**Bare six-rotor drone frame**

**Who and why**
- Builders of load-carrying drones want a bare hexacopter frame. They add their own motors, electronics, batteries, load tray and legs.

**Flight loads**
- Rated load 7 kg, greatest load 7.5 kg, hung below. Greatest take-off mass 13.5 kg.
- Up to 44 N thrust from each motor. A motor with its propeller weighs about 130 g.
- Constant rotor vibration, outdoor use in dry weather.

**Size and mass**
- 11-inch (279.4 mm) propellers, with at least 25 mm between neighbouring tips.
- Frame within 790 x 690 x 60 mm and 1,400 g.
- Packs for carrying with no piece over 330 mm long, using hand tools, with the boards left in place.

**Accuracy**
- Motors upright within 1° as assembled, with no levelling.

**Must accept**
- Motors with M3 holes on 19, 25 or 30 mm circles, and a protected way for three leads each.
- Two stacks of boards with 20, 25.5 or 30.5 mm hole squares.
- A 19 mm camera with two M2 threads a side, 6 mm apart, tilting up at least 35°.
- Battery packs up to 30 N in all, on 20 mm straps, and three XT60 battery connections.
- Two receiver aerials.
- The buyer's load tray and legs, on M4 screws.

**Volume, cost and maker**
- 500 frames a year.
- Works cost under €280 a frame. Special tooling under €2,000 in total.
- Made by a small machine shop, from materials it stocks. It stocks no glass-fibre or carbon-fibre laminate.

The designer's answer:

**What one arm has to carry**

At 13.5 kg each rotor hovers at 13.5 × 9.81 / 6 = 22 N. Full thrust is 44 N, and that sizes the arm.

Six rotors on a regular hexagon stand as far from their neighbours as from the centre. The propellers need 279.4 + 25 = 304.4 mm. I take 308.5 mm, a wheelbase of 617 mm, which leaves 29.1 mm between tips. A longer arm only adds bending.

With the root fixings centred 80 mm out, the moment there is 44 × 228.5 = 10 N m.

**A hub of two thin plates**

One flat plate under the arms is the simplest hub. A 2 mm sheet, 35 mm wide at the root, has a section modulus of 23 mm³, so 10 N m would stress it to 430 MPa. No laminate I can get takes that.

Two 2 mm plates with 30 mm clear between them turn the moment into push and pull: 10,054 / 32 = 314 N in each. Even four M3 screws alone would share it at 79 N each, or 13 MPa of bearing in the sheet. The space between the plates also houses the boards.

The plates are phenolic laminate, which the shop stocks. It insulates the boards and lets radio through, where aluminium sheet would do neither. Both plates share one outline and one pattern of 28 screw holes, drilled and routed with no special tooling.

**Arms that leave without opening the hub**

The packing limit rules out a fixed spider. Folding arms would keep their wiring connected, but each needs a pivot and a latch where the moment is greatest. I let the arms pull out instead. The longest piece is then an arm, 290 mm from tube end to tip.

Each tube sits 32.8 mm deep in a milled 6061-T6 block, in a 25.06 mm bore. The block is slit on one side, and the opposite wall is thinned to 2.5 mm so that it bends. An M3 screw from below draws the slit shut. A 4 mm shoulder screw from above passes through both jaws and both tube walls; it sets the arm's roll and stops it pulling out. Both screws are reached from outside.

A die casting would save milling time on 3,000 blocks a year, but its die would not fit the €2,000 tooling limit.

**The tube: light before stiff**

The tube is phenolic laminate, 25 mm outside and 22 mm inside. At the socket's mouth the moment is 44 × 211 = 9.3 N m, and the section modulus of 614 mm³ gives 15 MPa. At the lock hole, even if the socket relieved nothing, the nominal stress is 10,050 / 480 = 21 MPa. The peaks at the hole's edge need a load test.

An aluminium tube of this section weighs 82 g against 42 g. Six would bring the frame to about 1,505 g, over the limit. With a 1 mm wall it would pass, at about 1,345 g, and be some seven times as stiff. I hold each tube under 50 g instead, which keeps over 80 g in hand on the frame, and give up that stiffness.

The price of phenolic is stiffness. With a modulus of 7 GPa, the tip rises 44 × 211³ / (3 × 7,000 × 7,676) = 2.6 mm at full thrust. Ground carbon tube and G10 sheet of the same sizes fit every seat, if the shop buys them in.

**Keeping six motors upright**

Plain friction clamps would need each motor levelled by eye. Instead, the tube's lock hole and its two key holes are reamed in one jig.

Two clamps hold the tube, 22.5 mm either side of the motor axis. Each is a pair of milled halves with a 1 mm gap, drawn together by a screw on either side. A key screw in the upper half enters the tube's 3.03 mm hole.

An M3 thread can measure 2.87 mm, so the key allows 0.08 / 12.5 rad, or 0.4°. The shoulder screw's two fits add about 0.2°. That leaves some 0.4° for the jig.

An extruded clamp bar would save milling, but it needs a die, so the halves are milled from stock.

**Motor seat and tip**

A 3 mm phenolic plate bridges the clamps. Eight slots cover the 19 to 30 mm bolt circles. Taken as a beam on the screw lines, it sees at most 44 × 45 / 4 = 495 N mm. Across the motor axis only 15.6 mm of its 44 mm width is solid, which gives 21 MPa.

The tube passes 6.5 mm below the plate. That clears the motor's screw heads but not a hex key, so the plate comes off by four screws to change a motor. The clamps stay tight and keyed.

Beyond the motor the plate forms a loop. The leads drop through its window and enter the tube through a rubber bush. With screw heads above and below, this stack sets the 50 mm height.

**Hanging 7.5 kg**

Hung from the middle of the floor plate, 74 N would bend the sheet that carries the flight controller. I take the load at the root blocks. Each has a lower boss that stands 3 mm below the hub's screw heads, with two M4 threads. The share is 12 N a block in hover and 24 N at full thrust, straight into the arm roots. The same boss is pear-shaped, which locates the block one way round in the floor plate.

**Boards, camera, batteries and aerials**

Slots in the floor take all three board patterns, at the centre for boards up to 48 mm square and 51 mm behind it for boards up to 36 mm.

At the nose, two upright cheeks stand on tenons, 19 mm apart. The camera pivots on one pair of M2 screws. The other pair runs in arcs that stop the tilt at 0 and 40°.

The top plate has strap slots and, at the tail, three windows for upright XT60 plugs. Each plug stands on a strip of board that the buyer screws to two press nuts. A printed nylon holder on the two tail standoffs carries the aerials in soft tubes that bend away from a knock. At 500 a year it needs no mould.

**Bought parts**

These are cap screws with locking patches against vibration, shoulder screws, broaching nuts, wire bushes, lead sleeves and aerial tube. The motor leads pass the lock screw's smooth shoulder on either side and come out inside the hub. The key screws' tips stand 0.5 mm into the tube's bore, where bare leads would chafe on them. So a soft polyurethane sleeve, 54 mm long with a 1 mm wall, lines the bore over both tips. They dent it from outside, which holds it in place, and the bush closes the bore behind it.

**Assembly and service**

1. Stand the camera cheeks in the bottom plate, with the camera if there is one.
2. Add root blocks and standoffs, and screw them from below. Slip on the aerial holder and push in its tubes.
3. Build each arm aside: sleeve, keyed upper clamps, motor plate, caps, lower plate, pinch screws, bush.
4. Slide the arms in, then fit the lock and pinch screws. Tighten the pinch screws to 1 N m, then the lock screws to 0.6 N m.
5. Press the nuts into the top plate, lower it and screw it down.

To pack, unplug the motor leads, slacken each pinch screw two turns, take out the lock screw and pull the arm.

**Check against the brief**

- Propeller gap: met, 29.1 mm.
- Size: met, 710 x 623 x 50 mm.
- Mass: met, about 1,265 g.
- Packed length: met, 290 mm. Leaving the boards in place is to be tested: the buyer must put plugs in the motor leads, within reach of the floor's windows.
- 44 N thrust, 7.5 kg load, 30 N of batteries and 13.5 kg take-off: to be tested. Nominal bending stress reaches 21 MPa in the tube and the motor plate, where cloth-based phenolic bears about 100 MPa. The top plate's bending under the batteries must still be worked out before release.
- Upright within 1° as assembled: to be tested. The fits use about 0.6°.
- Vibration: to be tested.
- Outdoor use in dry weather: met, with the aluminium anodised and the steel plated or oiled. Phenolic would swell in the wet.
- Motor, board, camera, battery, aerial and M4 interfaces: met. Camera tilt is 40°, where the top plate's edge stands about 32° above the lens axis and may show in the picture.
- Protected way for the motor leads: to be tested, past the key screws' tips. The sleeve reaches 4.8 mm beyond the inner tip and 1.2 mm beyond the outer one, where the bush takes over. Its wear on the tips needs the trial.
- Cost: not costed. Stocked laminate, shared plate outlines and the absence of dies serve it.
- Special tooling: not costed. There is no die or mould, but the tubes' reaming jig has to be priced against the €2,000.
- Volume of 500: suits routed sheet and milled blocks. Machine hours are not costed.
- Stocked materials: no glass-fibre or carbon-fibre laminate is used. The shop has yet to confirm that it stocks 25 x 22 mm phenolic tube, 24.95 to 25 mm across.

The weakest choice is the phenolic arm. At full thrust it leans the motor a further 1° inward. With 0.2 kg at the tip it resonates near 47 Hz, which the rotors cross at about 2,800 rpm. I do not clear it for flight as it stands. Carbon tube, or aluminium tube with a 1 mm wall, would cut the lean to a seventh or less. It would also raise the resonance, to about 7,400 rpm in aluminium, and that needs its own test. With a usual thrust coefficient of 0.11, the rotors hover at about 6,600 rpm without load and 9,800 rpm at 13.5 kg, so a part load can hold them on that resonance. The phenolic arm's own resonance lies well below, at 2,800 / 6,600 = 0.42 of the slowest hover, and the brief limits lean only as assembled. So the arms stay phenolic. I clear them only once they have stood the load test at the lock hole, and a vibration test on the run-up through 2,800 rpm and at every speed that the rotors hold in flight, from empty to fully loaded.

The tip mounts are also heavy: their 24 clamp halves weigh about 230 g.

design.py (build123d, millimetres) builds the pieces and their assembly, and ends with product, the parts list, where each made piece names the folder of its shop programs. Its other words: bodies: what moves as one, the first standing still; joins: how the copies of a body hold; joints: a tree, each at 0 in the pose drawn; after: joints that move first; holds_by: the pair that keeps a setting, or hand, or load; lifted: off the floor for this move; stops: copies that meet at the end of a range; cables: drawn only; order: each copy with the way it comes from, and how far; show: about six seconds of the product at work; comes_out: pulls right out; prop: only held or worked on; carries: the load of its use; yearly: how many are made in a year; spec: the ratings, loads, sizes and flows of such a product; tools: tool points with their payload.

FILE: design.py
"""Hexacopter frame, sold bare: six tube arms in a hub of two plates. The nose is at +Y."""
from math import asin, cos, degrees, radians, sin, sqrt

from build123d import *


# Main sizes
WHEELBASE = 617
OVERALL_WIDTH, OVERALL_LENGTH = 710, 622
OVERALL_HEIGHT = 50
ARMS = 6
ARM_ANGLES = [k * 360 / ARMS for k in range(ARMS)]
MOTOR_R = WHEELBASE / 2
ARM_Z = OVERALL_HEIGHT / 2
PLATE_T = 2
PLATE_GAP = 30
BOTTOM_Z = ARM_Z - PLATE_GAP / 2 - PLATE_T
TOP_Z = ARM_Z + PLATE_GAP / 2
PLATE_STOCK = "G10 glass epoxy sheet"
TUBE_STOCK = "roll-wrapped carbon fibre tube, ground to h9"
LAMINATE = "phenolic laminate"
ALUMINIUM = "aluminium 6061-T6"

# Screws, ISO 4762: head across, head high, key
M4, M4_PITCH, M4_CORE, M4_CLOSE = 4, 0.7, 3.3, 4.2
M3, M3_PITCH, M3_CORE, M3_CLOSE, M3_CLEAR = 3, 0.5, 2.5, 3.2, 3.4
M2, M2_PITCH, M2_CLEAR = 2, 0.4, 2.2
HEADS = {M3: (5.5, 3, 2.5), M2: (3.8, 2, 1.5)}
PLATE_SCREW_L, PINCH_SCREW_L, CAMERA_SCREW_L = 8, 30, 6
THREAD_DEPTH, CORE_DEPTH = 7, 8.5  # blind M3 holes
LEAD_IN = 0.5
EDGE_BREAK = 0.3
REAMED_OVER = 0.03  # play of a locating screw in its reamed hole

# Lock screw: a small-headed shoulder screw 4 x 30, M3, its shoulder ground to h8
LOCK_HEAD, LOCK_HEAD_H, LOCK_KEY, LOCK_SOCKET = 6, 3, 2, 1.5
LOCK_D, LOCK_L, LOCK_CHAMFER = 4, 30, 0.15
LOCK_END, LOCK_NECK, LOCK_NECK_L = 7, 2.2, 1.5  # the threaded end, with its neck
LOCK_SEAT = LOCK_D + REAMED_OVER
LOCK_SEAT_DEPTH = LOCK_L + 1  # the head bears before the shoulder can

# Root holder
ROOT_R = 80
HOLDER_SIDE, HOLDER_CORNER = 35, 3
ROOT_SCREW_PITCH = (23, 27)  # wide enough to pass the 25 mm tube
ROOT_SCREWS = [(i * ROOT_SCREW_PITCH[0] / 2, j * ROOT_SCREW_PITCH[1] / 2) for i, j in ((1, 1), (-1, 1), (-1, -1), (1, -1))]
PILOT_D = 20
DISC_D, DISC_H = PILOT_D - 0.5, 1  # the upper boss has room in the top plate
PILOT_TAIL_X, PILOT_TAIL_D = -13, 7  # the lower pilot is pear-shaped, so that the holder goes in one way only
SPIGOT_PLAY, SPIGOT_H = 0.1, 8  # the lower boss locates, and stands 3 below the screw heads as a hard point
HARD_POINT_PITCH, HARD_THREAD_DEPTH, HARD_CORE_DEPTH = 12, 8, 9.5  # two M4 in each lower boss, for the load's tray and for legs
HARD_POINTS = [(0, k * HARD_POINT_PITCH / 2) for k in (1, -1)]
SOCKET_DEPTH = 33
HOLDER_SLIT = 1
ROOT_PINCH = (0, 15)  # across the lips of the slit
HINGE_WALL, HINGE_GROOVE = 2.5, 6  # the wall opposite the slit is thinned to bend

# Arm tube, stock size 25 x 22, 24.95 to 25 across
TUBE_D = 25
TUBE_WALL = 1.5
TUBE_BORE = TUBE_D - 2 * TUBE_WALL
SEAT_D = TUBE_D + 0.06
END_PLAY = 0.2  # the lock screw draws the tube this far off the socket's shoulder
TUBE_START = ROOT_R + HOLDER_SIDE / 2 - SOCKET_DEPTH + END_PLAY
TUBE_L = 273
KEY_SEAT = M3 + REAMED_OVER
BUSH_FLANGE, BUSH_SHANK, BUSH_BORE = 1, 4, 18
BUSH_D = TUBE_BORE + 0.8  # the rubber is squeezed in the bore
LEAD_SLEEVE_D, LEAD_SLEEVE_BORE, LEAD_SLEEVE_L = TUBE_BORE + 0.1, 20, 54  # soft, and a light squeeze in the bore
LEAD_SLEEVE_START = TUBE_L - BUSH_SHANK - LEAD_SLEEVE_L  # it ends at the bush

# Tip mount
TIP_T = 3
TIP_W = 37
CLAMP_T = 8.5
CLAMP_H = OVERALL_HEIGHT - 2 * (HEADS[M3][1] + TIP_T)
CLAMP_X = 22.5
CLAMP_SCREW_Y = 15
CLAMP_GAP = 1  # left between clamp and cap, so that they close on the tube
KEY_RECESS_D, KEY_RECESS = 6, 0.5  # sinks the key screw's head this far under the motor's seat
KEY_HEAD_HOLE = HEADS[M3][0] + 0.3
TIP_HALF = CLAMP_X + CLAMP_T / 2
TIP_CORNER = 1
BULGE_R, BULGE_BLEND = 22, 10
LOOP_END = (OVERALL_WIDTH - WHEELBASE) / 2
LOOP_ARC, LOOP_CORNER = 35, 12
LOOP_WINDOW, LOOP_WINDOW_X, LOOP_WINDOW_R = (12, 26), 34.5, 3
SHAFT_HOLE = 10
MOTOR_SPACINGS = (19, 25, 30)  # motor bolt circles, M3; the largest takes M4 too
MOTOR_SLOTS = 8
MOTOR_SLOT_R = (MOTOR_SPACINGS[0] + MOTOR_SPACINGS[-1]) / 4
MOTOR_SLOT_L = (MOTOR_SPACINGS[-1] - MOTOR_SPACINGS[0]) / 2 + M3_CLOSE
LOWER_OPENING = 20

# Hub outline
HUB_FLAT = 82.5
LOBE_END = ROOT_R + HOLDER_SIDE / 2
LOBE_FOOT_HALF, LOBE_BLEND = 23, 25  # the lobes are widened to cover the root holders
SHOULDER_Y, SHOULDER_BLEND, SHOULDER_CORNER = 92, 8, 1
NOTCH_X, NOTCH_Y, NOTCH_R = 29, 85, 2
TAB_HALF = 24
NOSE_Y, NOSE_CORNER = 98, 2
TAIL_Y, TAIL_CORNER = -108, 5

# Openings of the top plate
ROUND_D, ROUND_PITCH = 17, (79, 68)
STRAP_SLOT, STRAP_XS, STRAP_Y = (24.5, 4.2), (14.5, 64.5), 34
WIDE_SLOT, WIDE_SLOT_X, WIDE_SLOT_R = (6.7, 24.5), 26, 2
CENTRE_SLOT = (25, 6)
CROSS_SLOT, CROSS_R = (8, 2.5), 10.5
SIDE_CROSS_X = 46
NOSE_CROSS_Y, SMALL_HOLE = 62, 2.5
NOSE_HOLE_Y = 95
PLUG_WINDOW, PLUG_WINDOW_R = (8.6, 17.5), 1.2  # passes the body of an XT60 male, 8.3 x 15.8, which takes the battery's lead
PLUG_Y, PLUG_PITCH = -87.5, 16.5
PLUG_SCREW_PITCH = 27  # a KF2-M3 nut keeps 4.4 or more from its centre to the window
NUT_SEAT, NUT_SHANK_H, NUT_D, NUT_H = 4.2, 1.5, 5.6, 1.5  # broaching nut KF2-M3
NUT_SHANK = NUT_SEAT + 0.05  # its knurl, 4.7 across, cuts into the laminate and is drawn plain

# Openings of the bottom plate
STACK_SQUARES = (20, 25.5, 30.5)  # flight controller and video transmitter patterns
STACK_SLOT_R = (STACK_SQUARES[0] + STACK_SQUARES[-1]) * sqrt(2) / 4
STACK_SLOT_L = (STACK_SQUARES[-1] - STACK_SQUARES[0]) * sqrt(2) / 2 + M3_CLOSE
STACKS = [(0, 45), (-51, 0)]  # y and first slot's angle: flight controller (boards to 48 square), video transmitter (to 36)
BELLY_SLOT = (32, 10)
WINDOW_W = 30
WINDOW_R, WINDOW_START = 6, 40
WINDOWS = [(70, (30, 150)), (77, (210, 330))]  # outer end and angles: front pair, rear pair

# Camera bracket, for a 19 mm micro camera with M2 side screws
CAMERA_W = 19
CHEEK_X = (CAMERA_W + PLATE_T) / 2
CAMERA_Y = 87
TENON_L, TENON_YS = 5.2, (83, 93)
MORTISE = (PLATE_T + 0.3, TENON_L + 0.3)
MORTISE_RELIEF = 1.6
TENON_RELIEF = 1.7
CHEEK_BACK, CHEEK_FRONT = 11.5, TENON_YS[-1] - CAMERA_Y + (TENON_L + TENON_RELIEF) / 2  # from the pivot
TILT, TILT_ARM, TILT_SLOT = 40, 6, 2.4
CAMERA_BACK, CAMERA_FRONT, LENS_D, LENS_L, CAMERA_THREAD = 10, 4, 14, 7, 4
CAMERA_CORNER, LENS_RIM = 2, 1
WASHER_D, WASHER_T = 5, 0.5  # light wave spring at its working height, 0.9 when free
LEAD_D, LEAD_Z, LEAD_END_Y, LEAD_PLUG = 1.5, 5, 34, (5, 5, 3)  # the camera's own lead and its JST SH plug

# Standoffs and aerial holder
STANDOFF_X, STANDOFF_Y = 8.5, -104
STANDOFF_D = 5
SLEEVE_D, SLEEVE_BORE, SLEEVE_H = 8, STANDOFF_D + 0.5, PLATE_GAP - 0.3
BRIDGE_W, BRIDGE_L, BRIDGE_H, BRIDGE_CORNER = 15, 10, 12, 1
COAX_HOLE, COAX_Y = 3, -6
AERIAL_D, AERIAL_L = 3, 18.5
AERIAL_BORE = 1.8
BOSS_D, BOSS_H = 5, 1.5
AERIAL_SEAT, AERIAL_DEPTH = AERIAL_D - 0.2, 6  # drilled to size; grips the soft tube and leaves its bore open
AERIAL_X, AERIAL_SPLAY = 7, 20
AERIAL_Z, AERIAL_RISE = 2, 25


def turned(x, y, angle):
    """A point of the plan, turned about the hub's axis."""
    a = radians(angle)
    return x * cos(a) - y * sin(a), x * sin(a) + y * cos(a)


def both_sides(x, y):
    return [(x, y), (-x, y)]


def four_corners(x, y):
    return [(x, y), (-x, y), (-x, -y), (x, -y)]


PILOTS = [turned(ROOT_R, 0, a) for a in ARM_ANGLES]
STANDOFFS = both_sides(STANDOFF_X, STANDOFF_Y) + both_sides(SIDE_CROSS_X, 0)
HUB_SCREWS = [turned(ROOT_R + x, y, a) for a in ARM_ANGLES for x, y in ROOT_SCREWS] + STANDOFFS
ROOT_PINCHES = [turned(ROOT_R + ROOT_PINCH[0], ROOT_PINCH[1], a) for a in ARM_ANGLES]
MORTISES = [p for y in TENON_YS for p in both_sides(CHEEK_X, y)]
ROUNDS = four_corners(ROUND_PITCH[0] / 2, ROUND_PITCH[1] / 2)
STRAPS = [p for x in STRAP_XS for p in four_corners(x, STRAP_Y)]
CROSSES = [*both_sides(SIDE_CROSS_X, 0), (0, NOSE_CROSS_Y)]
STACK_HOLES = four_corners(STACK_SQUARES[-1] / 2, STACK_SQUARES[-1] / 2)
SMALL_HOLES = [*both_sides(STACK_SQUARES[-1] / 2, NOSE_HOLE_Y), (0, NOSE_CROSS_Y)]
PLUGS = [(k * PLUG_PITCH, PLUG_Y) for k in (-1, 0, 1)]
PLUG_NUTS = [(x, y + k * PLUG_SCREW_PITCH / 2) for k in (1, -1) for x, y in PLUGS]
CLAMP_SCREWS = four_corners(CLAMP_X, CLAMP_SCREW_Y)
KEY_SCREWS = both_sides(CLAMP_X, 0)
TUBE_LOCK_X = ROOT_R - TUBE_START
TUBE_KEY_XS = [MOTOR_R + x - TUBE_START for x, _ in KEY_SCREWS]
UP = (Align.CENTER, Align.CENTER, Align.MIN)
DOWN = (Align.CENTER, Align.CENTER, Align.MAX)


def near(vertices, x, y):
    return vertices.sort_by_distance((x, y, 0))[0]


def hub_outline():
    """A hexagon with a lobe for each arm, a nose tab and a tail tab."""
    step = ARM_ANGLES[1]
    foot = (HUB_FLAT - LOBE_FOOT_HALF * sin(radians(step / 2))) / cos(radians(step / 2))
    shoulder_x = (LOBE_END - SHOULDER_Y * sin(radians(step))) / cos(radians(step))
    quarter = [
        ((LOBE_END, HOLDER_SIDE / 2), HOLDER_CORNER),
        ((foot, LOBE_FOOT_HALF), LOBE_BLEND),
        (turned(foot, -LOBE_FOOT_HALF, step), LOBE_BLEND),
        (turned(LOBE_END, -HOLDER_SIDE / 2, step), HOLDER_CORNER),
        ((shoulder_x, SHOULDER_Y), SHOULDER_BLEND),
        ((NOTCH_X, SHOULDER_Y), SHOULDER_CORNER),
        ((NOTCH_X, NOTCH_Y), NOTCH_R),
        ((TAB_HALF, NOTCH_Y), NOTCH_R),
    ]
    right = [((TAB_HALF, TAIL_Y), TAIL_CORNER), *[((x, -y), r) for (x, y), r in reversed(quarter)], *quarter, ((TAB_HALF, NOSE_Y), NOSE_CORNER)]
    corners = right + [((-x, y), r) for (x, y), r in reversed(right)]
    with BuildSketch() as outline:
        Polygon(*[p for p, _ in corners], align=None)
        for p, r in corners:
            fillet(near(outline.vertices(), *p), r)
    return outline.sketch


def hub_blank():
    """What both hub plates share: outline, screw holes and the mortises of the camera plates."""
    with BuildSketch() as blank:
        add(hub_outline())
        with Locations(*HUB_SCREWS):
            Circle(M3_CLEAR / 2, mode=Mode.SUBTRACT)
        with Locations(*MORTISES):
            Rectangle(*MORTISE, mode=Mode.SUBTRACT)
            with GridLocations(MORTISE[0], MORTISE[1] - MORTISE_RELIEF, 2, 2):
                Circle(MORTISE_RELIEF / 2, mode=Mode.SUBTRACT)
    return blank.sketch


def pear(play=0):
    """The bottom plate's pilot for a root holder, its tail toward the hub's middle; less the play, the holder's lower boss."""
    big, small = (PILOT_D - play) / 2, (PILOT_TAIL_D - play) / 2
    lean = degrees(asin((big - small) / -PILOT_TAIL_X))
    (x0, y0), (x1, y1) = turned(0, big, lean), turned(0, small, lean)
    x1 += PILOT_TAIL_X
    with BuildSketch() as outline:
        with BuildLine():
            ThreePointArc((x0, -y0), (big, 0), (x0, y0))
            Line((x0, y0), (x1, y1))
            ThreePointArc((x1, y1), (PILOT_TAIL_X - small, 0), (x1, -y1))
            Line((x1, -y1), (x0, -y0))
        make_face()
    return outline.sketch


def plug_window():
    """The window of a battery plug, round at the front; the buyer's upright XT60 male stands in it, on a round-ended strip of board up to 9 x 34 that is screwed to the nuts at its ends."""
    with BuildSketch() as window:
        SlotOverall(PLUG_WINDOW[1], PLUG_WINDOW[0], rotation=90)
        Rectangle(PLUG_WINDOW[0], PLUG_WINDOW[1] / 2, align=(Align.CENTER, Align.MAX))
        fillet(window.vertices().group_by(Axis.Y)[0], PLUG_WINDOW_R)
    return window.sketch


def make_top_plate():
    blank, window = hub_blank(), plug_window()
    with BuildPart() as plate:
        with BuildSketch():
            add(blank)
            with Locations(*PILOTS):
                Circle(PILOT_D / 2, mode=Mode.SUBTRACT)
            with Locations(*ROUNDS):
                Circle(ROUND_D / 2, mode=Mode.SUBTRACT)
            with Locations(*STRAPS):
                SlotOverall(*STRAP_SLOT, rotation=90, mode=Mode.SUBTRACT)
            with Locations(*both_sides(WIDE_SLOT_X, 0)):
                RectangleRounded(*WIDE_SLOT, WIDE_SLOT_R, mode=Mode.SUBTRACT)
            SlotOverall(*CENTRE_SLOT, rotation=90, mode=Mode.SUBTRACT)
            with Locations(*CROSSES), PolarLocations(CROSS_R, 4):
                SlotOverall(*CROSS_SLOT, mode=Mode.SUBTRACT)
            with Locations(*PLUGS):
                add(window, mode=Mode.SUBTRACT)
        extrude(amount=PLATE_T)
        for d, places in ((M3_CLEAR, STACK_HOLES), (SMALL_HOLE, SMALL_HOLES), (NUT_SEAT, PLUG_NUTS)):
            with Locations(*places):
                Hole(d / 2)
    return plate.part


def make_bottom_plate():
    blank, pilot = hub_blank(), pear()  # the top plate's outline
    with BuildPart() as plate:
        with BuildSketch():
            add(blank)
            with PolarLocations(ROOT_R, ARMS):
                add(pilot, mode=Mode.SUBTRACT)
            SlotOverall(*BELLY_SLOT, rotation=90, mode=Mode.SUBTRACT)
            for y, angle in STACKS:
                with Locations((0, y)), PolarLocations(STACK_SLOT_R, 4, angle):
                    SlotOverall(STACK_SLOT_L, M3_CLOSE, mode=Mode.SUBTRACT)
            for end, angles in WINDOWS:
                with Locations(*[Rot(Z=a) * Pos((WINDOW_START + end) / 2, 0) for a in angles]):
                    RectangleRounded(end - WINDOW_START, WINDOW_W, WINDOW_R, mode=Mode.SUBTRACT)
        extrude(amount=PLATE_T)
        with Locations(*ROOT_PINCHES):
            Hole(M3_CLEAR / 2)
    return plate.part


def tip_outline(loop):
    """A strip over both clamps that swells round the motor; with loop, it runs on to the guard at the tip."""
    half = TIP_W / 2
    end = LOOP_END - LOOP_ARC + sqrt(LOOP_ARC**2 - half**2) if loop else TIP_HALF
    with BuildSketch() as outline:
        with BuildLine():
            Polyline((end, half), (-TIP_HALF, half), (-TIP_HALF, -half), (end, -half))
            if loop:
                ThreePointArc((end, -half), (LOOP_END, 0), (end, half))
            else:
                Line((end, -half), (end, half))
        make_face()
        fillet(outline.vertices().group_by(Axis.X)[-1], LOOP_CORNER if loop else TIP_CORNER)
        fillet(outline.vertices().group_by(Axis.X)[0], TIP_CORNER)
        Circle(BULGE_R)
        fillet([v for v in outline.vertices() if abs(v.X) < BULGE_R], BULGE_BLEND)
    return outline.sketch


def motor_slot():
    """Runs from the smallest bolt circle to an eye on the largest."""
    with BuildSketch() as slot:
        with Locations((MOTOR_SLOT_R, 0)):
            SlotOverall(MOTOR_SLOT_L, M3_CLOSE)
        with Locations((MOTOR_SPACINGS[-1] / 2, 0)):
            Circle(M4_CLOSE / 2)
    return slot.sketch


def make_motor_plate():
    """Comes off by its four corner screws to take a motor from below, while the clamps stay tight and keyed.
    The sunk heads of the key screws locate it, and leave a seat 48 across free; the tube passes 6.5 under it."""
    outline, slot = tip_outline(loop=True), motor_slot()
    with BuildPart() as plate:
        with BuildSketch():
            add(outline)
            with Locations((LOOP_WINDOW_X, 0)):
                RectangleRounded(*LOOP_WINDOW, LOOP_WINDOW_R, mode=Mode.SUBTRACT)
            with Locations(*[Rot(Z=k * 360 / MOTOR_SLOTS) for k in range(MOTOR_SLOTS)]):
                add(slot, mode=Mode.SUBTRACT)
        extrude(amount=TIP_T)
        Hole(SHAFT_HOLE / 2)
        with Locations(*CLAMP_SCREWS):
            Hole(M3_CLEAR / 2)
        with Locations(*KEY_SCREWS):
            Hole(KEY_HEAD_HOLE / 2)
    return plate.part


def make_lower_plate():
    outline = tip_outline(loop=False)
    with BuildPart() as plate:
        extrude(outline, amount=TIP_T)
        Hole(LOWER_OPENING / 2)
        with Locations(*CLAMP_SCREWS):
            Hole(M3_CLEAR / 2)
    return plate.part


def tilt_slot():
    """The camera's lower screw runs in this arc, whose ends stop the tilt."""
    play = degrees((TILT_SLOT - M2_CLEAR) / 2 / TILT_ARM)
    with BuildSketch() as slot:
        SlotArc(Edge.make_circle(TILT_ARM, start_angle=270 + play, end_angle=270 + TILT - play), TILT_SLOT)
    return slot.sketch


def make_camera_plate():
    """Lies flat: X toward the nose, Y up, the pivot at the origin."""
    slot = tilt_slot()
    with BuildPart() as cheek:
        with BuildSketch() as outline:
            with Locations((-CHEEK_BACK, 0)):
                Rectangle(CHEEK_BACK + CHEEK_FRONT, PLATE_GAP, align=(Align.MIN, Align.CENTER))
            with Locations(*[(y - CAMERA_Y, 0) for y in TENON_YS]):
                Rectangle(TENON_L, PLATE_GAP + 2 * PLATE_T)
                with GridLocations(TENON_L + TENON_RELIEF, PLATE_GAP, 2, 2):
                    Circle(TENON_RELIEF / 2, mode=Mode.SUBTRACT)
            ends = outline.vertices().group_by(Axis.Y)
            chamfer(ends[0] + ends[-1], LEAD_IN)
            add(slot, mode=Mode.SUBTRACT)
        extrude(amount=PLATE_T)
        Hole(M2_CLEAR / 2)
    return cheek.part


def blind_threads(z, places, d=M3, depth=THREAD_DEPTH, core=M3_CORE, core_depth=CORE_DEPTH):
    """Blind tapped holes from the face at height z toward the middle."""
    way = DOWN if z > 0 else UP
    with BuildPart() as holes:
        with Locations(*[(x, y, z) for x, y in places]):
            Cylinder(d / 2, depth, align=way)
            Cylinder(core / 2, core_depth, align=way)
    return holes.part


def make_root_holder():
    """X runs out along the arm. The pinch screw draws the slit shut; the lock screw pins the tube, in a hole reamed through both jaws."""
    half, spigot = PLATE_GAP / 2, pear(SPIGOT_PLAY)
    threads = [blind_threads(z, ROOT_SCREWS) for z in (half, -half)]
    threads.append(blind_threads(-half - SPIGOT_H, HARD_POINTS, M4, HARD_THREAD_DEPTH, M4_CORE, HARD_CORE_DEPTH))
    with BuildPart() as holder:
        with BuildSketch():
            RectangleRounded(HOLDER_SIDE, HOLDER_SIDE, HOLDER_CORNER)
        extrude(amount=half, both=True)
        Cylinder(DISC_D / 2, half + DISC_H, align=UP)
        extrude(spigot, amount=half + SPIGOT_H, dir=(0, 0, -1))
        ends = holder.edges().group_by(Axis.Z)
        chamfer(ends[0] + ends[-1], LEAD_IN)
        with Locations(Plane.YZ.offset(HOLDER_SIDE / 2)):
            CounterBoreHole(TUBE_BORE / 2, SEAT_D / 2, SOCKET_DEPTH)
        faces = holder.faces().sort_by(Axis.X)
        chamfer([e for face in (faces[0], faces[-1]) for e in face.inner_wires()[0].edges()], LEAD_IN)
        add(threads, mode=Mode.SUBTRACT)
        with Locations((0, 0, half + DISC_H)):
            CounterSinkHole(LOCK_SEAT / 2, LOCK_SEAT / 2 + EDGE_BREAK, LOCK_SEAT_DEPTH, 90)
        with Locations((0, 0), ROOT_PINCH):
            Hole(M3 / 2)
        with Locations(ROOT_PINCH):
            Cylinder(M3_CLOSE / 2, half, align=DOWN, mode=Mode.SUBTRACT)
        Box(2 * HOLDER_SIDE, HOLDER_SIDE, HOLDER_SLIT, align=(Align.CENTER, Align.MIN, Align.CENTER), mode=Mode.SUBTRACT)
        with Locations((0, -SEAT_D / 2 - HINGE_WALL)):
            Box(2 * HOLDER_SIDE, HOLDER_SIDE, HINGE_GROOVE, align=(Align.CENTER, Align.MAX, Align.CENTER), mode=Mode.SUBTRACT)
    return holder.part


def half_clamp(side):
    """The blank of a clamp's upper (1) or lower (-1) half; X runs along the tube."""
    with BuildPart() as half:
        with BuildSketch(Plane.YZ):
            with Locations((0, side * (CLAMP_H + CLAMP_GAP) / 4)):
                Rectangle(TIP_W, (CLAMP_H - CLAMP_GAP) / 2)
            Circle(TUBE_D / 2, mode=Mode.SUBTRACT)
        extrude(amount=CLAMP_T / 2, both=True)
        chamfer(half.edges().filter_by(GeomType.CIRCLE), EDGE_BREAK)
    return half.part


def make_tip_clamp():
    """The upper half. Its key screw goes in first, and enters the tube as the clamp is laid on; pinch and plate screws share the outer threads."""
    blank = half_clamp(1)
    with BuildPart() as clamp:
        add(blank)
        with Locations((0, 0, CLAMP_H / 2)):
            CounterBoreHole(M3 / 2, KEY_RECESS_D / 2, KEY_RECESS)
        with Locations((0, CLAMP_SCREW_Y), (0, -CLAMP_SCREW_Y)):
            Hole(M3 / 2)
    return clamp.part


def make_clamp_cap():
    """The lower half, drawn up evenly by a pinch screw on either side of the tube."""
    blank = half_clamp(-1)
    with BuildPart() as cap:
        add(blank)
        with Locations((0, CLAMP_SCREW_Y), (0, -CLAMP_SCREW_Y)):
            Hole(M3_CLOSE / 2)
    return cap.part


def make_arm_tube():
    """The lock hole and the key holes are reamed in one jig."""
    with BuildPart() as tube:
        with BuildSketch(Plane.YZ):
            Circle(TUBE_D / 2)
            Circle(TUBE_BORE / 2, mode=Mode.SUBTRACT)
        extrude(amount=TUBE_L)
        chamfer(tube.faces().sort_by(Axis.X)[0].outer_wire().edges(), LEAD_IN)
        with Locations((TUBE_LOCK_X, 0, TUBE_D / 2)):
            CounterSinkHole(LOCK_SEAT / 2, LOCK_SEAT / 2 + LEAD_IN, counter_sink_angle=90)
        with Locations(*[(x, 0, TUBE_D / 2) for x in TUBE_KEY_XS]):
            CounterSinkHole(KEY_SEAT / 2, KEY_SEAT / 2 + EDGE_BREAK, TUBE_D / 2, 90)
    return tube.part


def make_standoff():
    threads = [blind_threads(z, [(0, 0)]) for z in (PLATE_GAP / 2, -PLATE_GAP / 2)]
    with BuildPart() as standoff:
        Cylinder(STANDOFF_D / 2, PLATE_GAP)
        chamfer(standoff.edges().filter_by(GeomType.CIRCLE), EDGE_BREAK)
        add(threads, mode=Mode.SUBTRACT)
    return standoff.part


def aerial_way(side):
    splay, rise = radians(AERIAL_SPLAY), radians(AERIAL_RISE)
    return [side * sin(splay) * cos(rise), -cos(splay) * cos(rise), sin(rise)]


AERIAL_MOUTHS = [Plane((s * AERIAL_X, -BRIDGE_L, AERIAL_Z), z_dir=aerial_way(s)).offset(BOSS_H) for s in (1, -1)]


def make_aerial_tube():
    """Soft, so that it bends away from a knock."""
    with BuildPart() as tube:
        Cylinder(AERIAL_D / 2, AERIAL_L, align=UP)
        Hole(AERIAL_BORE / 2)
    return tube.part


def make_aerial_holder():
    """Two sleeves for the standoffs, and a bridge with a V of two sockets for the aerial tubes."""
    through = BOSS_H + BRIDGE_L / -aerial_way(1)[1] + AERIAL_BORE
    with BuildPart() as holder:
        with BuildSketch():
            RectangleRounded(BRIDGE_W, BRIDGE_L, BRIDGE_CORNER, align=(Align.CENTER, Align.MAX))
        extrude(amount=BRIDGE_H / 2, both=True)
        with Locations(*both_sides(STANDOFF_X, 0)):
            Cylinder(SLEEVE_D / 2, SLEEVE_H)
        with Locations(*AERIAL_MOUTHS):
            Cylinder(BOSS_D / 2, AERIAL_DEPTH + BOSS_H, align=DOWN)
            Cylinder(AERIAL_SEAT / 2, AERIAL_DEPTH, align=DOWN, mode=Mode.SUBTRACT)
            Cone(AERIAL_SEAT / 2, AERIAL_SEAT / 2 + EDGE_BREAK, LEAD_IN, align=DOWN, mode=Mode.SUBTRACT)
            Cylinder(AERIAL_BORE / 2, through, align=DOWN, mode=Mode.SUBTRACT)
        with Locations(*both_sides(STANDOFF_X, 0)):
            Hole(SLEEVE_BORE / 2)
        ends = holder.faces().group_by(Axis.Z)
        chamfer([e for face in ends[0] + ends[-1] for e in face.inner_wires()[0].edges()], EDGE_BREAK)
        with Locations((0, COAX_Y)):
            Hole(COAX_HOLE / 2)
    return holder.part


def make_cap_screw(d, length):
    head_d, head_h, key = HEADS[d]
    with BuildPart() as screw:
        Cylinder(head_d / 2, head_h, align=UP)
        Cylinder(d / 2, length, align=DOWN)
        ends = screw.edges().group_by(Axis.Z)
        chamfer(ends[0] + ends[-1], d / 10)
        with BuildSketch(Plane.XY.offset(head_h)):
            RegularPolygon(key / 2, 6, major_radius=False)
        extrude(amount=-0.55 * d, mode=Mode.SUBTRACT)
    return screw.part


def make_lock_screw():
    """Its smooth shoulder crosses the tube, and the motor leads pass it on either side."""
    with BuildPart() as screw:
        Cylinder(LOCK_HEAD / 2, LOCK_HEAD_H, align=UP)
        chamfer(screw.edges().group_by(Axis.Z)[-1], EDGE_BREAK)
        Cylinder(LOCK_D / 2, LOCK_L, align=DOWN)
        chamfer(screw.edges().group_by(Axis.Z)[0], LOCK_CHAMFER)
        Cylinder(LOCK_NECK / 2, LOCK_L + LOCK_NECK_L, align=DOWN)
        with Locations((0, 0, -LOCK_L - LOCK_NECK_L)):
            Cylinder(M3 / 2, LOCK_END - LOCK_NECK_L, align=DOWN)
        chamfer(screw.edges().group_by(Axis.Z)[0], EDGE_BREAK)
        with BuildSketch(Plane.XY.offset(LOCK_HEAD_H)):
            RegularPolygon(LOCK_KEY / 2, 6, major_radius=False)
        extrude(amount=-LOCK_SOCKET, mode=Mode.SUBTRACT)
    return screw.part


def make_press_nut():
    with BuildPart() as nut:
        Cylinder(NUT_D / 2, NUT_H, align=UP)
        Cylinder(NUT_SHANK / 2, NUT_SHANK_H, align=DOWN)
        Hole(M3 / 2)
    return nut.part


def make_wave_washer():
    with BuildPart() as washer:
        Cylinder(WASHER_D / 2, WASHER_T, align=UP)
        Hole(M2_CLEAR / 2)
    return washer.part


def make_camera_plug():
    """Keyed by a rib; it lies by the flight controller's place."""
    width, length, height = LEAD_PLUG
    with BuildPart() as plug:
        Box(width, length, height, align=(Align.CENTER, Align.MAX, Align.MIN))
        with Locations((0, 0, height)):
            Box(width / 5, length, height / 6, align=(Align.CENTER, Align.MAX, Align.MIN))
    return plug.part


def make_wire_bush():
    """Guards the motor leads at the tube's mouth."""
    with BuildPart() as bush:
        Cylinder(TUBE_D / 2, BUSH_FLANGE, align=UP)
        Cylinder(BUSH_D / 2, BUSH_SHANK, align=DOWN)
        chamfer(bush.edges().group_by(Axis.Z)[0], LEAD_IN)
        Hole(BUSH_BORE / 2)
        fillet(bush.faces().sort_by(Axis.Z)[-1].inner_wires()[0].edges(), BUSH_FLANGE)
    return bush.part


def make_lead_sleeve():
    """Guards the motor leads from the key screws' tips; drawn with the dents that the tips press in it."""
    key_tip = CLAMP_H / 2 - KEY_RECESS - PLATE_SCREW_L
    with BuildPart() as sleeve:
        with BuildSketch(Plane.YZ):
            Circle(LEAD_SLEEVE_D / 2)
            Circle(LEAD_SLEEVE_BORE / 2, mode=Mode.SUBTRACT)
        extrude(amount=LEAD_SLEEVE_L)
        with Locations(*[(x - LEAD_SLEEVE_START, 0, key_tip) for x in TUBE_KEY_XS]):
            Cylinder(KEY_SEAT / 2, TUBE_WALL, align=UP, mode=Mode.SUBTRACT)
    return sleeve.part


def make_camera():
    """The camera that the bracket is made for, not part of the kit: lens toward +Y, the pivot at the origin."""
    with BuildPart() as camera:
        with BuildSketch(Plane.XZ.offset(-CAMERA_FRONT)):
            RectangleRounded(CAMERA_W, CAMERA_W, CAMERA_CORNER)
        extrude(amount=CAMERA_FRONT + CAMERA_BACK)
        with BuildSketch(Plane.XZ.offset(-CAMERA_FRONT)):
            Circle(LENS_D / 2)
        extrude(amount=-LENS_L)
        chamfer(camera.edges().group_by(Axis.Y)[-1], LENS_RIM)
        with BuildSketch(Plane.YZ.offset(CAMERA_W / 2), Plane.YZ.offset(CAMERA_THREAD - CAMERA_W / 2)):
            with Locations((0, 0), (0, -TILT_ARM)):
                Circle(M2 / 2)
        extrude(amount=-CAMERA_THREAD, mode=Mode.SUBTRACT)
    return camera.part


FLIP = Rot(X=180)
ROOTS = [Rot(Z=a) * Pos(ROOT_R, 0, ARM_Z) for a in ARM_ANGLES]
TUBES = [Rot(Z=a) * Pos(TUBE_START, 0, ARM_Z) for a in ARM_ANGLES]
TIPS = [Rot(Z=a) * Pos(MOTOR_R, 0, ARM_Z) for a in ARM_ANGLES]
CAMERA = Pos(0, CAMERA_Y, ARM_Z)
CAMERA_SCREWS = [CAMERA * Pos(s * (CHEEK_X + PLATE_T / 2), 0, z) * Rot(Y=s * 90) for s in (1, -1) for z in (0, -TILT_ARM)]
TIP_FACE = CLAMP_H / 2 + TIP_T
FLOOR_Z = BOTTOM_Z + PLATE_T
TAIL = Pos(0, STANDOFF_Y, FLOOR_Z + SLEEVE_H / 2)

if __name__ == "__main__":
    root_holder, arm_tube, tip_clamp, clamp_cap = make_root_holder(), make_arm_tube(), make_tip_clamp(), make_clamp_cap()
    motor_plate, lower_plate, camera_plate = make_motor_plate(), make_lower_plate(), make_camera_plate()
    standoff, press_nut, wire_bush, wave_washer = make_standoff(), make_press_nut(), make_wire_bush(), make_wave_washer()
    plate_screw, pinch_screw, lock_screw = make_cap_screw(M3, PLATE_SCREW_L), make_cap_screw(M3, PINCH_SCREW_L), make_lock_screw()
    camera_screw, aerial_tube, lead_sleeve = make_cap_screw(M2, CAMERA_SCREW_L), make_aerial_tube(), make_lead_sleeve()
    assembly = Compound(children=[
        Pos(0, 0, BOTTOM_Z) * make_bottom_plate(),  # Bottom plate-1
        Pos(0, 0, TOP_Z) * make_top_plate(),  # Top plate-1
        *[root * root_holder for root in ROOTS],  # Root holder
        *[tube * arm_tube for tube in TUBES],  # Arm tube
        *[tip * Pos(x, y) * tip_clamp for tip in TIPS for x, y in KEY_SCREWS],  # Tip clamp
        *[tip * Pos(x, y) * clamp_cap for tip in TIPS for x, y in KEY_SCREWS],  # Clamp cap
        *[tip * Pos(0, 0, CLAMP_H / 2) * motor_plate for tip in TIPS],  # Motor plate
        *[tip * Pos(0, 0, -TIP_FACE) * lower_plate for tip in TIPS],  # Lower plate
        *[tube * Pos(TUBE_L, 0) * Rot(Y=90) * wire_bush for tube in TUBES],  # Wire bush
        *[tube * Pos(LEAD_SLEEVE_START, 0) * lead_sleeve for tube in TUBES],  # Lead sleeve
        *[CAMERA * Plane.YZ.offset(s * CHEEK_X - PLATE_T / 2).location * camera_plate for s in (1, -1)],  # Camera plate
        CAMERA * make_camera(),  # Camera-1
        Pos(0, LEAD_END_Y, FLOOR_Z) * make_camera_plug(),  # Camera plug-1
        *[Pos(x, y, ARM_Z) * standoff for x, y in STANDOFFS],  # Standoff
        TAIL * make_aerial_holder(),  # Aerial holder-1
        *[TAIL * mouth.offset(-AERIAL_DEPTH).location * aerial_tube for mouth in AERIAL_MOUTHS],  # Aerial tube
        *[Pos(x, y, TOP_Z) * FLIP * press_nut for x, y in PLUG_NUTS],  # Press nut
        *[Pos(x, y, TOP_Z + PLATE_T) * plate_screw for x, y in HUB_SCREWS],  # Top screw
        *[Pos(x, y, BOTTOM_Z) * FLIP * plate_screw for x, y in HUB_SCREWS],  # Bottom screw
        *[root * Pos(0, 0, PLATE_GAP / 2 + DISC_H) * lock_screw for root in ROOTS],  # Lock screw
        *[Pos(x, y, BOTTOM_Z) * FLIP * pinch_screw for x, y in ROOT_PINCHES],  # Root pinch screw
        *[tip * Pos(x, y, -TIP_FACE) * FLIP * pinch_screw for tip in TIPS for x, y in CLAMP_SCREWS],  # Pinch screw
        *[tip * Pos(x, y, CLAMP_H / 2 - KEY_RECESS) * plate_screw for tip in TIPS for x, y in KEY_SCREWS],  # Key screw
        *[tip * Pos(x, y, TIP_FACE) * plate_screw for tip in TIPS for x, y in CLAMP_SCREWS],  # Motor plate screw
        *[place * wave_washer for place in CAMERA_SCREWS],  # Wave washer
        *[place * Pos(0, 0, WASHER_T) * camera_screw for place in CAMERA_SCREWS],  # Camera screw
    ])


def copies(name, count, group=0):
    """The names of one group of that many copies: copies("Tip clamp", 2, 1) are those of the second arm."""
    return [f"{name}-{group * count + k + 1}" for k in range(count)]


def outward(k):
    return [*turned(1, 0, ARM_ANGLES[k]), 0]


def arm_steps(k):
    """Two keyed clamps and an arm are built aside; the arm then slides into its holder."""
    clamps = list(zip(copies("Tip clamp", 2, k), copies("Key screw", 2, k)))
    return [
        *[{"group": f"keyed {clamp}", "steps": [{"put": [clamp]}, {"put": [key], "from": ABOVE, "travel": 15}]} for clamp, key in clamps],
        {"group": f"arm {k + 1}", "steps": [
            {"put": copies("Arm tube", 1, k)},
            {"put": copies("Lead sleeve", 1, k), "from": outward(k), "travel": 70},
            *[{"put": [f"@keyed {clamp}"], "from": ABOVE, "travel": 20} for clamp, _ in clamps],
            {"put": copies("Motor plate", 1, k), "from": ABOVE, "travel": 20},
            {"put": copies("Motor plate screw", 4, k), "from": ABOVE, "travel": 15},
            {"put": copies("Clamp cap", 2, k), "from": BELOW, "travel": 20},
            {"put": copies("Lower plate", 1, k), "from": BELOW, "travel": 20},
            {"put": copies("Pinch screw", 4, k), "from": BELOW, "travel": 35},
            {"put": copies("Wire bush", 1, k), "from": outward(k), "travel": 30},
        ]},
        {"put": [f"@arm {k + 1}"], "from": outward(k), "travel": 50},
    ]


ABOVE, BELOW = [0, 0, 1], [0, 0, -1]
EACH = range(ARMS)
ARM_PIECES = {"Arm tube": 1, "Lead sleeve": 1, "Tip clamp": 2, "Clamp cap": 2, "Motor plate": 1, "Lower plate": 1, "Wire bush": 1, "Pinch screw": 4, "Key screw": 2, "Motor plate screw": 4}
ARM_OUT = 2 * SOCKET_DEPTH  # the socket guides the first half; the hand carries the arm on in line
LOCK_OUT = 360 * (LOCK_L + LOCK_END) / M3_PITCH
PINCH_SLACK, PINCH_OUT = 2 * 360, 360 * PINCH_SCREW_L / M3_PITCH
GREY_BLUE, SLATE, PALE, SCREW_FINISH = "#8494b8 plastic", "#23262e plastic", "#e2dccf anodised aluminium", "black zinc steel"


def screw(d, length):
    return {"bought": f"ISO4762 M{d}x{length} with nylon locking patch", "finish": SCREW_FINISH}


# The frame is sold without motors, propellers, boards, battery or cables, so it has no drives and no supply rails.
# Root pinch screws are tightened to 1 N m, then the lock screws, like the other M3, to 0.6 N m; the arms are clamped before the top plate is screwed to the upper jaws.
# Load and legs are the buyer's: they bolt to the twelve M4 hard points under the root holders, and so bend neither hub plate.
# The buyer's motor leads drop through the window of the tip loop, enter the tube by its bush, and leave the root holder inside the hub.
product = {
    "name": "Hexacopter frame",
    "yearly": 500,
    "pieces": {
        "Top plate": {"folder": "top_plate", "material": LAMINATE, "finish": GREY_BLUE},
        "Bottom plate": {"folder": "bottom_plate", "material": LAMINATE, "finish": SLATE},
        "Motor plate": {"folder": "motor_plate", "material": LAMINATE, "finish": GREY_BLUE},
        "Lower plate": {"folder": "lower_plate", "material": LAMINATE, "finish": SLATE},
        "Camera plate": {"folder": "camera_plate", "material": LAMINATE, "finish": "#566180 plastic"},
        "Arm tube": {"folder": "arm_tube", "material": LAMINATE, "finish": "#34363f plastic"},
        "Root holder": {"folder": "root_holder", "material": ALUMINIUM, "finish": "#7482a3 anodised aluminium"},
        "Tip clamp": {"folder": "tip_clamp", "material": ALUMINIUM, "finish": PALE},
        "Clamp cap": {"folder": "clamp_cap", "material": ALUMINIUM, "finish": PALE},
        "Standoff": {"folder": "standoff", "material": ALUMINIUM, "finish": "black anodised aluminium"},
        "Aerial holder": {"folder": "aerial_holder", "material": "PA12", "finish": "black plastic"},
        "Aerial tube": {"bought": f"soft polyurethane tube {AERIAL_D} x {AERIAL_BORE}, cut to {AERIAL_L}", "material": "TPU", "finish": "black rubber"},
        "Wire bush": {"bought": "rubber cable bush for a 22 mm tube bore", "material": "rubber", "finish": "black rubber"},
        "Lead sleeve": {"bought": f"soft polyurethane tube {TUBE_BORE:g} x {LEAD_SLEEVE_BORE}, cut to {LEAD_SLEEVE_L}", "material": "TPU", "finish": "black rubber"},
        "Press nut": {"bought": "knurled broaching nut KF2-M3 for laminate", "material": "steel", "finish": "zinc steel", "threads": [
            {"male": False, "d": M3, "pitch": M3_PITCH, "from": [0, 0, NUT_H], "to": [0, 0, -NUT_SHANK_H]}]},
        "Top screw": screw(M3, PLATE_SCREW_L),
        "Bottom screw": screw(M3, PLATE_SCREW_L),
        "Motor plate screw": screw(M3, PLATE_SCREW_L),
        "Key screw": screw(M3, PLATE_SCREW_L),
        "Pinch screw": screw(M3, PINCH_SCREW_L),
        "Root pinch screw": screw(M3, PINCH_SCREW_L),
        "Lock screw": {"bought": f"small-head shoulder screw {LOCK_D} x {LOCK_L}, M3, 12.9, black oxide and oiled, with nylon locking patch", "material": "alloy steel 12.9", "finish": "blackened steel", "threads": [
            {"male": True, "d": M3, "pitch": M3_PITCH, "from": [0, 0, -LOCK_L - LOCK_NECK_L], "to": [0, 0, -LOCK_L - LOCK_END]}]},
        # The camera, with its screws, washers, lead and plug, is the buyer's; it goes in with the boards, while the top plate is off.
        "Camera screw": {**screw(M2, CAMERA_SCREW_L), "prop": True},
        "Wave washer": {"bought": "wave spring washer 5 x 2.2 x 0.1, 15 N", "prop": True, "material": "stainless spring steel 301", "finish": "stainless steel"},
        "Camera plug": {"bought": "JST SH plug, 3 pins, on the camera's lead", "prop": True, "material": "PA6", "finish": "black plastic"},
        "Camera": {"bought": "19 mm micro FPV camera with brass M2 inserts and lead, 5 V 0.5 W", "prop": True, "material": "ABS", "finish": "black plastic", "grams": 8, "threads": [
            {"male": False, "d": M2, "pitch": M2_PITCH, "from": [s * CAMERA_W / 2, 0, z], "to": [s * (CAMERA_W / 2 - CAMERA_THREAD), 0, z]} for s in (1, -1) for z in (0, -TILT_ARM)]},
    },
    "bodies": {
        "hub": ["Bottom plate-1"],
        **{f"arm {k + 1}": [c for name, count in ARM_PIECES.items() for c in copies(name, count, k)] for k in EACH},
        **{f"lock screw {k + 1}": copies("Lock screw", 1, k) for k in EACH},
        **{f"pinch screw {k + 1}": copies("Root pinch screw", 1, k) for k in EACH},
        "camera": ["Camera-1", *copies("Camera screw", 4), *copies("Wave washer", 4)],
    },
    "joins": [
        *[[nut, "Top plate-1", "press"] for nut in copies("Press nut", len(PLUG_NUTS))],
        *[[f"Wire bush-{k + 1}", f"Arm tube-{k + 1}", "press"] for k in EACH],
        *[[f"Lead sleeve-{k + 1}", f"Arm tube-{k + 1}", "press"] for k in EACH],
        *[[tube, "Aerial holder-1", "press"] for tube in copies("Aerial tube", 2)],
    ],
    "joints": [
        {"name": "camera tilt", "type": "hinge", "on": "hub", "moves": "camera", "at": [0, CAMERA_Y, ARM_Z], "axis": [1, 0, 0], "range": [0, TILT], "holds_by": ["Wave washer-2", "Camera plate-1"]},
        *[{"name": f"lock {k + 1}", "type": "screw", "on": "hub", "moves": f"lock screw {k + 1}", "at": [*PILOTS[k], ARM_Z], "axis": ABOVE, "pitch": M3_PITCH, "range": [0, LOCK_OUT], "comes_out": True} for k in EACH],
        *[{"name": f"pinch {k + 1}", "type": "screw", "on": "hub", "moves": f"pinch screw {k + 1}", "at": [*ROOT_PINCHES[k], ARM_Z], "axis": BELOW, "pitch": M3_PITCH, "range": [0, PINCH_OUT], "comes_out": True, "lifted": True} for k in EACH],
        *[{"name": f"arm {k + 1} off", "type": "slide", "on": "hub", "moves": f"arm {k + 1}", "at": [*PILOTS[k], ARM_Z], "axis": outward(k), "range": [-END_PLAY, ARM_OUT], "comes_out": True,
           "after": {f"pinch {k + 1}": PINCH_SLACK, f"lock {k + 1}": LOCK_OUT}, "holds_by": [f"Root holder-{k + 1}", f"Arm tube-{k + 1}"]} for k in EACH],
    ],
    "stops": [
        *[{"joint": "camera tilt", "at": angle, "between": ["Camera screw-2", "Camera plate-1"]} for angle in (0, TILT)],
        *[{"joint": f"arm {k + 1} off", "at": -END_PLAY, "between": [f"Arm tube-{k + 1}", f"Root holder-{k + 1}"]} for k in EACH],
    ],
    # No supply rail: the camera's three cores (5 V, ground, video; 0.1 A) wait for the buyer's flight controller.
    "cables": [{"d": LEAD_D, "finish": "black rubber", "through": [
        ["camera", [0, CAMERA_Y - CAMERA_BACK, ARM_Z + LEAD_Z], [0, -1, 0]],
        ["hub", [0, LEAD_END_Y, FLOOR_Z + LEAD_PLUG[2] / 2], [0, -1, 0]]]}],
    "order": [
        {"put": ["Bottom plate-1"]},
        {"put": copies("Camera plate", 2), "from": ABOVE, "travel": 20},
        {"put": ["Camera-1"], "from": [0, 1, 0], "travel": 30},
        *[{"put": copies(name, 2, k), "from": [s, 0, 0], "travel": 15} for k, s in enumerate((1, -1)) for name in ("Wave washer", "Camera screw")],
        {"put": ["Camera plug-1"], "from": ABOVE, "travel": 40},
        {"put": copies("Root holder", ARMS), "from": ABOVE, "travel": 20},
        {"put": copies("Standoff", len(STANDOFFS)), "from": ABOVE, "travel": 20},
        {"put": copies("Bottom screw", len(HUB_SCREWS)), "from": BELOW, "travel": 15},
        {"put": ["Aerial holder-1"], "from": ABOVE, "travel": 40},
        *[{"put": [tube], "from": aerial_way(s), "travel": 15} for tube, s in zip(copies("Aerial tube", 2), (1, -1))],
        *[step for k in EACH for step in arm_steps(k)],
        {"put": copies("Lock screw", ARMS), "from": ABOVE, "travel": 45},
        {"put": copies("Root pinch screw", ARMS), "from": BELOW, "travel": 35},
        {"group": "deck", "steps": [
            {"put": ["Top plate-1"]},
            {"put": copies("Press nut", len(PLUG_NUTS)), "from": BELOW, "travel": 10},
        ]},
        {"put": ["@deck"], "from": ABOVE, "travel": 30},
        {"put": copies("Top screw", len(HUB_SCREWS)), "from": ABOVE, "travel": 15},
    ],
    "show": [
        {"move": {"camera tilt": TILT, **{f"pinch {k + 1}": PINCH_SLACK for k in EACH}}, "seconds": 0.8},
        {"move": {f"lock {k + 1}": LOCK_OUT for k in EACH}, "seconds": 0.8},
        *[{"move": {f"arm {k + 1} off": out for k in EACH[first::2]}, "seconds": 0.8} for first in (0, 1) for out in (ARM_OUT, 0)],
        {"move": {f"lock {k + 1}": 0 for k in EACH}, "seconds": 0.8},
        {"move": {"camera tilt": 0, **{f"pinch {k + 1}": 0 for k in EACH}}, "seconds": 0.6},
    ],
    "tools": [{"on": "Root holder-1", "at": [0, 0, FLOOR_Z - SPIGOT_H], "payload_kg": 7}],  # amid the hard points, in their plane
    "carries": [{"on": copies("Root holder", ARMS), "newtons": 74}, {"on": ["Top plate-1"], "newtons": 30}],  # the 7.5 kg load; two batteries
    "spec": {
        "size": [OVERALL_WIDTH, OVERALL_LENGTH, OVERALL_HEIGHT],
        "grams": 1265,
        "mates": [["Top plate-1", f"holes {STACK_SQUARES[-1]}"], ["Root holder-1", f"M{M4}"]],
        "loads": [{"on": "Motor plate-1", "newtons": 44, "way": ABOVE, "at": [MOTOR_R, 0, ARM_Z + TIP_FACE]}],  # full thrust of one motor
    },
}
